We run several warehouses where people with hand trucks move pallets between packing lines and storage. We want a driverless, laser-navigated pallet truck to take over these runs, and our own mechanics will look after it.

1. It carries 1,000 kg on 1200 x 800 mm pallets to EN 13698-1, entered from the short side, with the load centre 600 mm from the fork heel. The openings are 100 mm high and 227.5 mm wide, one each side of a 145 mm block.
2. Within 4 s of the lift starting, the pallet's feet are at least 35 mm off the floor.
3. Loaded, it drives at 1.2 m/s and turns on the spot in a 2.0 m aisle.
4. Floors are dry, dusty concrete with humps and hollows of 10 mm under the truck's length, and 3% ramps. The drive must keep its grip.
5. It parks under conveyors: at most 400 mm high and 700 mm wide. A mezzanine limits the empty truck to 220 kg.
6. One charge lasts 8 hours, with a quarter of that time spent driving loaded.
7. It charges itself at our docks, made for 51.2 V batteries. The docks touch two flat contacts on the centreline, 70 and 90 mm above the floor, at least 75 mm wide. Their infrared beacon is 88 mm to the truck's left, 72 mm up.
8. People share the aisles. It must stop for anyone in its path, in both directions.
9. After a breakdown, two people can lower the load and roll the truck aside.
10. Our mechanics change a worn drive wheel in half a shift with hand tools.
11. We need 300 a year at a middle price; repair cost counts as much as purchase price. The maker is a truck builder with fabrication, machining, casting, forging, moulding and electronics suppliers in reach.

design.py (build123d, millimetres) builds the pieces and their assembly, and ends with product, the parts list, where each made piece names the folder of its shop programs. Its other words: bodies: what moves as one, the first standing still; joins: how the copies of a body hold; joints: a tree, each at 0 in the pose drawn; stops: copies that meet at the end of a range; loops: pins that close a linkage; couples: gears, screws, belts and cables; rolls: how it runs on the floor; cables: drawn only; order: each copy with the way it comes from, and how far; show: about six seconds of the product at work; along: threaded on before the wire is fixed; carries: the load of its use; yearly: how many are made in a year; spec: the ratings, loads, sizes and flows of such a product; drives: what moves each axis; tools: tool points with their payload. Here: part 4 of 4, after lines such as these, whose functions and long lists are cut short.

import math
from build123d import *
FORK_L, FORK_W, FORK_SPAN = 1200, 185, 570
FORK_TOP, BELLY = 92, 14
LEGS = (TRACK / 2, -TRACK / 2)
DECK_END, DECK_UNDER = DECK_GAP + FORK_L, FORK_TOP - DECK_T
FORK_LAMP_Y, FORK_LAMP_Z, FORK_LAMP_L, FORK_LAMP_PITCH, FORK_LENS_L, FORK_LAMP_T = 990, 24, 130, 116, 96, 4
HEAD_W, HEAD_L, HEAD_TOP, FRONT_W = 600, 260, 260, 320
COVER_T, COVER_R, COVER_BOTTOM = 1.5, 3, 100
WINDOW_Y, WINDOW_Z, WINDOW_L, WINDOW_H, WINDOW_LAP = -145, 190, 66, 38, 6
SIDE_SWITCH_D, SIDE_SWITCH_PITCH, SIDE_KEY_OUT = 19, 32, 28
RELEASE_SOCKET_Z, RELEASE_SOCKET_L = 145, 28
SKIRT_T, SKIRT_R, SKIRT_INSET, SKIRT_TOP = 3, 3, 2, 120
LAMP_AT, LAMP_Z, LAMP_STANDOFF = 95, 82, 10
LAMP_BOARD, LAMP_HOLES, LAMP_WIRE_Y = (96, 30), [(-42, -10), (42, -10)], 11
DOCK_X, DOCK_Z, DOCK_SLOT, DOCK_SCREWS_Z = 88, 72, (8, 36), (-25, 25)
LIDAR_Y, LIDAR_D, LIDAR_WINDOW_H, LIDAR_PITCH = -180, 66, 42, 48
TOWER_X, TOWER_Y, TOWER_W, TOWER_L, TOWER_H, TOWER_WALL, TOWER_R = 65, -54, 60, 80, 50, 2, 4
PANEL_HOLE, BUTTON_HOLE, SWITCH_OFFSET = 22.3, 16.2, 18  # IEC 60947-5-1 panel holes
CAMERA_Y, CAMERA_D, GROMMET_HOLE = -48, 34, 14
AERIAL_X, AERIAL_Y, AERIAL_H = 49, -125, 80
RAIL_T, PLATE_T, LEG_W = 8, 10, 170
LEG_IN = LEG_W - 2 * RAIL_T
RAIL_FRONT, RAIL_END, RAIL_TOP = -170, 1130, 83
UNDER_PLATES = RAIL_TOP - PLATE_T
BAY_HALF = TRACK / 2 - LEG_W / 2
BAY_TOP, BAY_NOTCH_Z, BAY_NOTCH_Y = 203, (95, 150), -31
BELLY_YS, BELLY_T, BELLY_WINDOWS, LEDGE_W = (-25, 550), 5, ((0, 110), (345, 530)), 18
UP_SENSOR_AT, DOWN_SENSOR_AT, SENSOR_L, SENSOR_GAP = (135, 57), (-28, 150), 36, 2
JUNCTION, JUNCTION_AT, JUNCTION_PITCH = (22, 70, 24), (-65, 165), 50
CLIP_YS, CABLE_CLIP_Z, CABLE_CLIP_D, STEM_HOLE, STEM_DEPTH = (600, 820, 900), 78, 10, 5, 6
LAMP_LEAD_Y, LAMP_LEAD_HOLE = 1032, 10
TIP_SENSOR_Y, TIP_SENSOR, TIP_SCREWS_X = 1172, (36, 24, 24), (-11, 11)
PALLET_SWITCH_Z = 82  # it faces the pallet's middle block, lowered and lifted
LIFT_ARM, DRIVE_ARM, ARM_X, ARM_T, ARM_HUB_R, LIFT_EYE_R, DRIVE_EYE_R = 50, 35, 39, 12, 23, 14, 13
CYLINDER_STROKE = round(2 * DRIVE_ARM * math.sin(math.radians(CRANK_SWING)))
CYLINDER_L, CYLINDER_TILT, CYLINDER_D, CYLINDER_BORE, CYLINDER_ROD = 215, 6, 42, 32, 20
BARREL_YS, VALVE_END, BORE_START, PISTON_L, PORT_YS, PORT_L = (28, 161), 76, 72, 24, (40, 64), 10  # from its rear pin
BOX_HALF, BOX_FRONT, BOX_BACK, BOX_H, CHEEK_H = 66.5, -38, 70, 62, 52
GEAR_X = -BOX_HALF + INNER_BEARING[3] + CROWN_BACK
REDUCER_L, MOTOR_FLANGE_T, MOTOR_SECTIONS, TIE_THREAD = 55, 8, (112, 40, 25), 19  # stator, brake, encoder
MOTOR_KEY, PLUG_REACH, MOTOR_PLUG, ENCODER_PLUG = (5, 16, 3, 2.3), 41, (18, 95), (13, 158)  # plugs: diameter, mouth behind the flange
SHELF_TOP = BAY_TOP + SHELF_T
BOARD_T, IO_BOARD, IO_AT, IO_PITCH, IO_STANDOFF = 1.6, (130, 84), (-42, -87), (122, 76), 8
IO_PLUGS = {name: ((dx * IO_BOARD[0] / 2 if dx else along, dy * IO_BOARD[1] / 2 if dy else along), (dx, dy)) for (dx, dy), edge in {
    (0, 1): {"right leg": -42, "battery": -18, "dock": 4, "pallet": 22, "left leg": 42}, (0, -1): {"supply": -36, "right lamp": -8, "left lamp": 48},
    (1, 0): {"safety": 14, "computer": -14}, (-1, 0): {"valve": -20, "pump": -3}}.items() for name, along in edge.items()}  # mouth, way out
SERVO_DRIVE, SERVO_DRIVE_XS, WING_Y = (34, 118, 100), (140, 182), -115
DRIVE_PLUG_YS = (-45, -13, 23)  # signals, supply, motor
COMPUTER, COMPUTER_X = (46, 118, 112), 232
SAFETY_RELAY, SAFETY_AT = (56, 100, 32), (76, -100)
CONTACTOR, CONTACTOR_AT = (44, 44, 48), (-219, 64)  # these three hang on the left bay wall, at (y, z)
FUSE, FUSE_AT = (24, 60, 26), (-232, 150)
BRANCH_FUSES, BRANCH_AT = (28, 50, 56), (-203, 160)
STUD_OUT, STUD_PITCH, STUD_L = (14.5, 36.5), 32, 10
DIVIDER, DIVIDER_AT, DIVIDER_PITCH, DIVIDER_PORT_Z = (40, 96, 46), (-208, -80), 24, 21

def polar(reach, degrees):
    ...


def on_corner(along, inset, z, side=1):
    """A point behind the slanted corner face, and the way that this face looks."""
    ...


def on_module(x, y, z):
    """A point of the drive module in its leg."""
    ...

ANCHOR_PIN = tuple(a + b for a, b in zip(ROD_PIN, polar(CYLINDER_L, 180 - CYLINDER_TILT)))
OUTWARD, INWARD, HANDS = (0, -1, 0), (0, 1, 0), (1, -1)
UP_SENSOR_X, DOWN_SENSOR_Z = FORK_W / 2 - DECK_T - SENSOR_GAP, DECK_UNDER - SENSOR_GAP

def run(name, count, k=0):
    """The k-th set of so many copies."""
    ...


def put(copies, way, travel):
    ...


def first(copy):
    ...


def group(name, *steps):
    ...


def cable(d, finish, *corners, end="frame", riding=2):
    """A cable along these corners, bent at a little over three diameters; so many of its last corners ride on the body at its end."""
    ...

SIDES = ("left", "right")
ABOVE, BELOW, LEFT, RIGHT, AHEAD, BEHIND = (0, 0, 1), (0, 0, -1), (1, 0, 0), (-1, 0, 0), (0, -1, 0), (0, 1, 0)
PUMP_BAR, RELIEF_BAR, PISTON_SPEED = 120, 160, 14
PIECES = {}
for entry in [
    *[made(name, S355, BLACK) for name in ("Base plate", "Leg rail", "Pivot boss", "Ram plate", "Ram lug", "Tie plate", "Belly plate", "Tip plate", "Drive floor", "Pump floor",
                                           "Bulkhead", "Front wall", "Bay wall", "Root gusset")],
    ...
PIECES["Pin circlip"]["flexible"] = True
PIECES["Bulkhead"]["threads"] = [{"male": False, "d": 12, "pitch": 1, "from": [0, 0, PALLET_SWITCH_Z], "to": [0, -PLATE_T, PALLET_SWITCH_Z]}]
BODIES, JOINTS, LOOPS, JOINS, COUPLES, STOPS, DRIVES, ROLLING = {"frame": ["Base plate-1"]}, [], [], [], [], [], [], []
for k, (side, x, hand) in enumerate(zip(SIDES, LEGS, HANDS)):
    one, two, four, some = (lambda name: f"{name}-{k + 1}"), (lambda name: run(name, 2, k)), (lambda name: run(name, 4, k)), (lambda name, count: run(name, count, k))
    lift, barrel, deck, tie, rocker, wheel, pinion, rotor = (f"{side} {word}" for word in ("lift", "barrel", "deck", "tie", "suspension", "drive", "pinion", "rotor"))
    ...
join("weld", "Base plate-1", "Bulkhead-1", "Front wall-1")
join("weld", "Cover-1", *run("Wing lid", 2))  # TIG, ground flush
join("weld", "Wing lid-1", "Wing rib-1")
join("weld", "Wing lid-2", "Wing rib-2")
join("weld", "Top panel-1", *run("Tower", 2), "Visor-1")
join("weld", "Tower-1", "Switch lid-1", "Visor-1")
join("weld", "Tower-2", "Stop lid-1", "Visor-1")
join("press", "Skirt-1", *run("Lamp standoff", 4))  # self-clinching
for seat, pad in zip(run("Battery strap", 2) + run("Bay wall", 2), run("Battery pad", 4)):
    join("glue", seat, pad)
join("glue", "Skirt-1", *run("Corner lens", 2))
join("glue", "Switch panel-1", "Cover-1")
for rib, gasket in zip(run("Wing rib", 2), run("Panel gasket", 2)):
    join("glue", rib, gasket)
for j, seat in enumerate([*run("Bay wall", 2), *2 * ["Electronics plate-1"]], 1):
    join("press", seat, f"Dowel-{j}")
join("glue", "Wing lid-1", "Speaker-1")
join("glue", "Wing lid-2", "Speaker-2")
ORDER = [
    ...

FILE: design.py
    group("console",
        first("Top panel-1"), put(run("Tower", 2), ABOVE, 20), put("Visor-1", ABOVE, 55), put(["Switch lid-1", "Stop lid-1"], ABOVE, 10),
        put(["Stop button body-1", "Stop button head-1"], ABOVE, 45), put(["Key switch-1", "Reset button-1", "Camera-1", *run("Aerial", 2)], ABOVE, 45),
        put([*run("Switch nut", 2), "Reset nut-1", *run("Aerial nut", 2)], BELOW, 60), put("Camera nut-1", BELOW, 12), put("Grommet-1", BELOW, 10),
        put("Lidar seal-1", BELOW, 10), put("Seal plate-1", BELOW, 10), put(run("Seal screw", 2), ABOVE, 15)),
    put("@console", ABOVE, 60), put(run("Panel screw", 4), ABOVE, 15),
]

# Electrics. Red and black pairs are single cores; every other cable has both poles.
# The lugs, cable plugs and hose ferrules at the ends aren't drawn, but each has its straight length
#   51.2 V, 60 A, 10 mm2: battery with its service plug, which isolates it, then main fuse, contactor and branch fuses. These feed both servo drives
#     (4 mm2, 30 A slow fuses; 20 A rated, 45 A peak) and the pump motor (2.5 mm2, 20 A fuse; 12 A).
#     The battery's fused and switched charge port goes to the charging bars (4 mm2, 20 A), which stay dead until the dock receiver sees the dock.
#   24 V, 6 A: converter, fed by the 5 A control fuse and enabled by the key switch. One branch feeds the I/O board, and through it the computer;
#     the other feeds the safety relay, and through it the lidar, the tip sensors, the contactor's coil and the brakes.
#   5 V, 0.5 A: made on the I/O board, for its controller and CAN transceiver.
#   Drive motors and their brakes: servo drives, by the orange cables (4 x 2.5 mm2 and a brake pair). Encoders: servo drives, by the green cables.
#   Safety relay, by the yellow cables and two channels each: stop button, the lidar's protective field, and both tip sensors. Any of them drops the contactor,
#     both drives' safe torque off and the brakes, without the computer. The reset button and both key switches go to it too.
#   Brake release key: it drops contactor and drives and feeds both brakes from the battery's reserve, so that the robot can be pushed.
#     With that battery flat or unplugged, a portable 24 V battery in the release socket feeds them through the same key; a diode keeps it off the converter.
#   Pump start relay, reversing solenoid, corner lamps and fork lamps: low-side outputs of the I/O board.
#   Lift sensors and the tip sensors' warning outputs (by each leg's junction), pallet sensor and dock receiver: inputs of the I/O board.
#   Lidar (Ethernet), camera (USB), aerials, speakers and power button: computer. CAN joins computer, I/O board, drives and battery.
#   The console's leads lie in loops, so that it lifts 150 mm before they are unplugged.
#   Oil, in DN3 hoses: power pack, gear divider, then both sides of each cylinder. A deck moves only while the pump runs, down as well as up, so the contactor stops it;
#     without power the hand pump lowers it, worked by a lever through the opening behind the pump plug.
ORANGE, GREEN, GREY, YELLOW, RED, MINUS, HOSE = "orange plastic", "green plastic", "grey plastic", "yellow plastic", "red plastic", "black plastic", "black rubber"
LEDGE_Z, OVER_BATTERY = BELLY + BELLY_T + 1, BAY_TOP - 3.5
SIGNAL_LANE, MOTOR_LANE, HOSE_LANE = -32, -23.5, -16  # ahead of the bulkhead
RELAY_LEFT, RELAY_RIGHT, RELAY_FRONT, RELAY_REAR = (SAFETY_AT[j] + way * SAFETY_RELAY[j] / 2 for j, way in ((0, 1), (0, -1), (1, -1), (1, 1)))
PLUS_X, MINUS_X = (BAY_HALF + RAIL_T + out for out in STUD_OUT)
STUDS_IN, STUDS_OUT, STUD_TOP = CONTACTOR_AT[0] - STUD_PITCH / 2, CONTACTOR_AT[0] + STUD_PITCH / 2, CONTACTOR_AT[1] + CONTACTOR[1] / 2 + STUD_L
FUSE_FOOT, FUSE_TOP, BRANCH_FOOT, BRANCH_TOP = (at[1] + way * size[1] / 2 for at, size in ((FUSE_AT, FUSE), (BRANCH_AT, BRANCH_FUSES)) for way in (-1, 1))


def into_drive(x, plug, z, dy=0):
    """Down from this height into a plug on a servo drive."""
    return [(x - 3, WING_Y + DRIVE_PLUG_YS[plug] + dy, height) for height in (z, RAIL_TOP + SERVO_DRIVE[2] + 10)]


def plug_mouth(name, lead):
    """A plug of the I/O board, and a point so far out from it."""
    (x, y), (dx, dy) = IO_PLUGS[name]
    return [(IO_AT[0] + x + dx * out, IO_AT[1] + y + dy * out, SHELF_TOP + IO_STANDOFF + 5) for out in (-5, lead)]


def leg_cables(k, x, hand):
    leg = lambda *points: [(x + hand * dx, y, z) for dx, y, z in points]
    module = lambda *points: leg(*[on_module(*point) for point in points])
    rocker, drive, (hub_x, hub_y), (_, hub_l, hub_h) = f"{SIDES[k]} suspension", SERVO_DRIVE_XS[1 - k], JUNCTION_AT, JUNCTION
    hub_front, hub_rear, hub_low, hub_high = hub_y - hub_l / 2 - 6, hub_y + hub_l / 2 + 6, UNDER_PLATES - 0.75 * hub_h, UNDER_PLATES - 0.25 * hub_h
    motor_in, encoder_in = ((GEAR_X + PLUG_REACH, BOX_BACK + REDUCER_L + mouth, 0) for _, mouth in (MOTOR_PLUG, ENCODER_PLUG))

    def ledge(dx, above, start, end):
        return leg((dx, start, LEDGE_Z + above), (dx, end, LEDGE_Z + above))

    def to_port(dx, above, y, port):
        """Along the outer ledge, then up and across to the cylinder."""
        at_y, at_z = (a + b for a, b in zip(ANCHOR_PIN, polar(PORT_YS[port], -CYLINDER_TILT)))
        return ledge(dx, above, y, at_y - 65) + leg((dx, at_y - 30, at_z), (dx, at_y, at_z), (CYLINDER_D / 2 + PORT_L - ARM_X, at_y, at_z))

    def to_tip(z, dx, above):
        """From the junction under the rear crank, then along the inner ledge towards the rocker."""
        return leg((hub_x, hub_rear, z), (hub_x - 2, 300, z), (dx, 400, LEDGE_Z + above), (dx, 478, LEDGE_Z + above))

    def on_rail(z, dip):
        clip = CABLE_CLIP_D / 2 - LEG_IN / 2
        return leg((clip, 548, z), (clip, 672, z), (clip, 696, dip), (clip, 774, dip), (clip, 798, z), (clip, 915, z))

    ports = [(DIVIDER_AT[0] + (j - 1.5) * DIVIDER_PITCH, DIVIDER_AT[1] + DIVIDER[0] / 2 + 8, RAIL_TOP + DIVIDER_PORT_Z) for j in ((3, 2), (1, 0))[k]]
    mouth, relay_x, encoder = plug_mouth(f"{SIDES[k]} leg", 0)[0], SAFETY_AT[0] + 20 * hand, (drive + 8.5, WING_Y + SERVO_DRIVE[1] / 2 + 10, RAIL_TOP + 36)
    motor_way = [[(drive - 3, MOTOR_LANE, 230), (drive - 3, MOTOR_LANE - 4, 165), *leg((65.6, MOTOR_LANE - 4, 95))],
                 [(drive - 3, MOTOR_LANE, 230), (drive - 3, MOTOR_LANE, 133), (-150, MOTOR_LANE, 133), *leg((65.6, MOTOR_LANE - 4, 133))]][k]
    encoder_way = [[(encoder[0], -30, encoder[2]), (encoder[0], -30, 88), *leg((73.6, -36, 52))],
                   [(encoder[0], MOTOR_LANE, encoder[2]), (-150, MOTOR_LANE, encoder[2]), (-180, -36, 124), *leg((73.6, -36, 124))]][k]
    hose_ways = [[[(px, HOSE_LANE, z), *leg((dx, HOSE_LANE, z), (dx, HOSE_LANE, 62))] for (px, _, _), dx, z in zip(ports, (63.5, 72), (101, 110))],
                 [[(px, HOSE_LANE, pz), *leg((dx, HOSE_LANE, 62))] for (px, _, pz), dx in zip(ports, (63.5, 72))]][k]
    lamp_x, lamp_in = LEG_IN / 2 - 3.5, LEG_W / 2
    return [
        cable(11, ORANGE, *into_drive(drive, 2, 230)[::-1], *motor_way, *ledge(65.6, 5.6, MOTOR_LANE - 4, 478),
              *module((63.6, -52, 32.7), (63.6, 84, 32.7), (45, 128, 8), (motor_in[0], 175, 0), motor_in), end=rocker, riding=5),
        cable(5, GREEN, encoder, *encoder_way, *ledge(73.5, 3.2, -36, 478),
              *module((71.6, -52, 30), (71.6, 92, 30), (55, 135, 24), (35, 232, 0), (encoder_in[0], 264, 0), encoder_in), end=rocker, riding=6),
        *[cable(6, HOSE, ports[j], *hose_ways[j], *to_port(dx, above, -2, j), end=f"{SIDES[k]} barrel") for j, dx, above in ((0, 63.5, 15), (1, 72, 13))],
        cable(6, GREY, mouth, (mouth[0], SIGNAL_LANE + 1, mouth[2]), *leg((-71.5, SIGNAL_LANE, mouth[2])), *ledge(-71.5, 3.2, SIGNAL_LANE, 62), *leg((hub_x, 100, hub_low), (hub_x, hub_front, hub_low))),
        cable(4, YELLOW, (relay_x, RELAY_REAR, 232), (relay_x, SIGNAL_LANE, 232), *leg((-63.5, SIGNAL_LANE, 232)), *ledge(-63.5, 2.6, SIGNAL_LANE, 45),
              *leg((hub_x + 1, 88, hub_high), (hub_x, 108, hub_high), (hub_x, hub_front, hub_high))),
        cable(3, GREY, *leg((UP_SENSOR_X - SENSOR_L, *UP_SENSOR_AT), (-40, *UP_SENSOR_AT), (-40, UP_SENSOR_AT[0], 30), (hub_x, UP_SENSOR_AT[0], 30), (hub_x, UP_SENSOR_AT[0], UNDER_PLATES - hub_h - 6))),
        cable(3, GREY, *leg((*DOWN_SENSOR_AT, DOWN_SENSOR_Z - SENSOR_L), (*DOWN_SENSOR_AT, 30), (hub_x, DOWN_SENSOR_AT[1], 30), (hub_x, DOWN_SENSOR_AT[1], UNDER_PLATES - hub_h - 6))),
        cable(4, YELLOW, *to_tip(hub_high, -70, 7), *on_rail(79.6, 74.4), *leg((-74.4, 980, 81.4), (-74.4, 1100, 81.4), (-52, TIP_SENSOR_Y - 25, 80), (-52, TIP_SENSOR_Y, 80), (-52, TIP_SENSOR_Y, 52), (-TIP_SENSOR[0] / 2, TIP_SENSOR_Y, 52))),
        cable(3, GREY, *to_tip(hub_low, -70, 2), *on_rail(76, 70.8), *leg((-74.4, 980, 77.7), (-74.4, 1082, 77.7), (-lamp_x, 1082, FORK_LAMP_Z + 1.6), (-lamp_x, LAMP_LEAD_Y, FORK_LAMP_Z + 1.6), (-lamp_in, LAMP_LEAD_Y, FORK_LAMP_Z + 1.6))),
        cable(3, GREY, *leg(*[(side * dx, y, z) for side in (-1, 1) for dx, y, z in [  # on round the tip to the outer lamp
            (lamp_in, LAMP_LEAD_Y, FORK_LAMP_Z - 1.6), (lamp_x, LAMP_LEAD_Y, FORK_LAMP_Z - 1.6), (lamp_x, 1088, FORK_LAMP_Z - 1.6), (lamp_x, 1088, 76.5), (lamp_x - 5, 1136, 76)][::-side]])),
    ]


def lamp_end(side):
    """Down the front of a wing, to the pads behind a corner lamp."""
    z = LAMP_Z + LAMP_WIRE_Y
    return [(side * 232, -196, 200), (side * 232, -196, z), on_corner(LAMP_AT, SKIRT_INSET + LAMP_STANDOFF + BOARD_T, z, side)[0]]


def to_computer(socket, z, dy=0):
    x, y = COMPUTER_X - 8, WING_Y + 18 * (2.5 - socket) + dy
    return [(x, y, z), (x, y, RAIL_TOP + COMPUTER[2] + 6)]


def from_below(name, y):
    """Up behind the electronics plate, into a plug of the I/O board."""
    mouth = plug_mouth(name, 0)[0]
    return [(mouth[0], y, OVER_BATTERY), (mouth[0], y, mouth[2]), mouth]


def looped(start, z, turn_x, back_y):
    """Down from the console, out in a service loop over the I/O board, and back."""
    return [start, (*start[:2], z), (turn_x, start[1], z), (turn_x, back_y, z)]


CABLES = [
    *[entry for k, (x, hand) in enumerate(zip(LEGS, HANDS)) for entry in leg_cables(k, x, hand)],
    *[cable(6, HOSE, (x, y, 133), (x, y, 165), (x, -72, 165), (x, -72, 137)) for x, y in ((-186, -113), (-172.5, -112))],  # power pack to divider
    cable(6, RED, (88, STUDS_IN, 184), (88, STUDS_IN, 232), (PLUS_X, STUDS_IN, 232), (PLUS_X, STUDS_IN, FUSE_TOP)),  # battery plus to fuse
    cable(6, RED, (PLUS_X, STUDS_IN, FUSE_FOOT), (PLUS_X, STUDS_IN, STUD_TOP)),  # fuse to contactor
    cable(6, MINUS, (74, STUDS_IN, 184), (74, STUDS_IN, 243), (MINUS_X, STUDS_IN, 243), (MINUS_X, STUDS_IN, STUD_TOP)),  # battery minus to contactor
    *[cable(6, finish, (x, STUDS_OUT, STUD_TOP), (x, STUDS_OUT, BRANCH_FOOT)) for finish, x in ((RED, PLUS_X), (MINUS, MINUS_X))],  # contactor to branch fuses
    *[cable(10, RED, (out, STUDS_OUT, BRANCH_TOP), (out, STUDS_OUT, 232), *into_drive(x, 1, 232)) for out, x in zip((130, 164), SERVO_DRIVE_XS)],  # branch fuses to the drives
    cable(8, RED, (147, STUDS_OUT - 6, BRANCH_TOP), (147, STUDS_OUT - 6, 238), (75, -209, 238), (35, -240, 238), (-115, -240, 238), (-165, -187, 203), (-208, -187, 203)),  # and to the pump motor
    cable(4, RED, (PLUS_X, -225, FUSE_TOP), (PLUS_X, -225, 218), (-50, -225, 218)),  # control fuse to converter
    cable(4, MINUS, (MINUS_X + 3, STUDS_IN + 4, STUD_TOP), (MINUS_X + 3, STUDS_IN + 4, 125), (MINUS_X, -225, 160), (MINUS_X, -225, 226), (-50, -225, 226)),  # battery minus to converter
    cable(4, RED, (-62, -151, 235), (-62, -88, 235), (RELAY_RIGHT, -88, 233)),  # converter to safety relay, with the key switch's enable
    cable(4, RED, *plug_mouth("supply", 22)),  # converter to I/O board
    *[cable(4, finish, (-21.5, -237.5, z), (x, -237.5, z), (x, -226, 120), (x, -226, 148)) for finish, x, z in ((RED, -74, 90), (MINUS, -86, 70))],  # bars to charge port
    cable(3, GREY, (-80, -224, 184), (-80, -224, OVER_BATTERY), (-60, -120, OVER_BATTERY), *from_below("battery", -26)),  # battery CAN
    cable(4, GREY, *plug_mouth("safety", 25)),  # I/O board to safety relay
    cable(3, GREY, (95, RELAY_FRONT, 217), (95, -170, 217), (123, -181, 215), (123, -181, 125), (141, -200, 108), (141, -200, STUD_TOP - STUD_L)),  # safety relay to contactor coil
    *[cable(4, GREY, (RELAY_LEFT, RELAY_FRONT + 5, z), (118, RELAY_FRONT + 5, z), *into_drive(x, 0, z, dy)) for x, z, dy in zip(SERVO_DRIVE_XS, (214, 219), (-4, 4))],  # safe torque off, brake supply and CAN to the drives
    cable(5, YELLOW, (0, -141, 233), (0, -124, 233), (RELAY_RIGHT, -124, 233)),  # lidar: 24 V and OSSD pair
    cable(4, YELLOW, *looped((-TOWER_X, TOWER_Y, 272), 254, -138, -84), (56, -84, 254), (56, -84, SHELF_TOP + SAFETY_RELAY[2])),  # stop button
    cable(3, GREY, (TOWER_X, TOWER_Y - SWITCH_OFFSET, 284), (TOWER_X, TOWER_Y - SWITCH_OFFSET, 263), (TOWER_X, TOWER_Y + SWITCH_OFFSET - 6, 263), (TOWER_X, TOWER_Y + SWITCH_OFFSET - 6, 274)),  # reset button, into the key switch's lead
    cable(4, GREY, *looped((TOWER_X, TOWER_Y + SWITCH_OFFSET, 274), 248.5, -120, -70), (10, -70, 248.5), (30, -70, 236), (RELAY_RIGHT, -70, 236)),  # key switch
    cable(4, GREY, *plug_mouth("computer", 14), (37, -98, 250), (115, -98, 250), (150, -102, 228), (195, -102, 228), *to_computer(0, 228)),  # 24 V and CAN
    cable(4, "blue plastic", (39, LIDAR_Y, 233), (85, LIDAR_Y, 233), (115, -186, 220), (140, -186, 203), (200, -186, 203), (208, -186, 228), *to_computer(5, 228, -4)),  # lidar: Ethernet
    cable(3, GREY, *looped((0, CAMERA_Y, 298), 243.5, -100, -105), (115, -105, 243.5), (150, -107, 236), (195, -107, 236), *to_computer(1, 236)),  # camera
    *[cable(2, HOSE, *looped((side * AERIAL_X, AERIAL_Y, 250), 243.5, turn, y), (115, y, 243.5), (150, y, 240), *to_computer(socket, 240)) for side, turn, y, socket in ((1, -35, -112, 3), (-1, -115, -108.5, 2))],  # aerials
    *[entry for finish, dy in ((RED, 1), (MINUS, -1)) for entry in (  # speakers
        cable(1.5, finish, (213, dy - 155, 241), (213, dy - 155, 220), *to_computer(5, 212, 4 + dy)),
        cable(1.5, finish, *[(x, y + dy, z) for x, y, z in ((-211, -160, 241), (-211, -160, 233), (-150, -134, 236), (-110, -134, 249), (115, -134, 249), (150, -137, 243))], *to_computer(4, 230, 3 + dy)))],
    cable(3, GREY, (270.5, WINDOW_Y - SIDE_SWITCH_PITCH / 2, WINDOW_Z), (260, WINDOW_Y - SIDE_SWITCH_PITCH / 2, WINDOW_Z), (260, -150, 216), *to_computer(4, 216, -3)),  # power button
    cable(4, GREY, (270.5, WINDOW_Y + SIDE_SWITCH_PITCH / 2, WINDOW_Z), (257.5, WINDOW_Y + SIDE_SWITCH_PITCH / 2, WINDOW_Z), (257.5, -116, 217), (RELAY_LEFT, -116, 217)),  # brake release key
    cable(3, GREY, (HEAD_W / 2 - RELEASE_SOCKET_L, WINDOW_Y, RELEASE_SOCKET_Z), (261, WINDOW_Y, RELEASE_SOCKET_Z),
          (261, WINDOW_Y + SIDE_SWITCH_PITCH / 2, WINDOW_Z - 5), (270.5, WINDOW_Y + SIDE_SWITCH_PITCH / 2, WINDOW_Z - 5)),  # release socket, to the brake release key
    cable(3, GREY, *plug_mouth("left lamp", 10), (38, -141, 222), (48, -170, 226), (112, -174, 226), (137, -176, 200), (215, -180, 200), *lamp_end(1)),
    cable(3, GREY, *plug_mouth("right lamp", 11), (-50, -140, 247), (-124, -160, 247), (-160, -202, 236), *lamp_end(-1)),
    cable(3, GREY, *plug_mouth("valve", 21), (-128, -190, 222), (-128, -204, 195), (-150, -204, 170), (-150, -204, 118)),  # reversing solenoid
    cable(3, GREY, *plug_mouth("pump", 15), (-175, -110, 234), (-180, -178, 212), (-208, -178, 212)),  # pump start relay
    cable(3, GREY, (0, -20.5, PALLET_SWITCH_Z), (0, -33, PALLET_SWITCH_Z), (0, -33, 165), *from_below("pallet", -30)),
    cable(3, GREY, (DOCK_X, -241.5, DOCK_Z), (DOCK_X, -226, DOCK_Z), (101, -226, 120), (101, -226, OVER_BATTERY), (101, -24, OVER_BATTERY), *from_below("dock", -24)),
]

LIFTS = [f"{side} lift" for side in SIDES]

product = {
    "name": "Laser-navigated pallet robot, 1000 kg",
    "yearly": 300,
    "pieces": PIECES,
    "bodies": BODIES,
    "joins": JOINS,
    "joints": JOINTS,
    "stops": STOPS,
    "couples": COUPLES,
    "loops": LOOPS,
    "drives": DRIVES,
    "tools": [{"on": f"Deck-{k + 1}", "at": [x, FORK_L / 2, FORK_TOP], "payload_kg": 500} for k, x in enumerate(LEGS)],
    "carries": [{"on": run("Deck", 2), "newtons": 9810}],
    "rolls": {"along": [0, 1, 0], "wheels": ROLLING},
    "cables": CABLES,
    "order": ORDER,
    "show": [
        {"move": {"roll": 700}, "seconds": 1.5},
        {"move": {name: CYLINDER_STROKE for name in LIFTS}, "seconds": 1.5},
        {"move": {"roll": -300}, "seconds": 2},
        {"move": {name: 0 for name in LIFTS}, "seconds": 1.5},
        {"move": {"roll": 0}, "seconds": 1},
    ],
    "spec": {"grams": 190000, "size": [HEAD_W + SIDE_KEY_OUT - COVER_T, HEAD_L + DECK_END, None], "volts": 51.2, "run_hours": 8,
             "loads": [{"in": copy, "bar": RELIEF_BAR} for copy in run("Lift cylinder", 2)]},
}
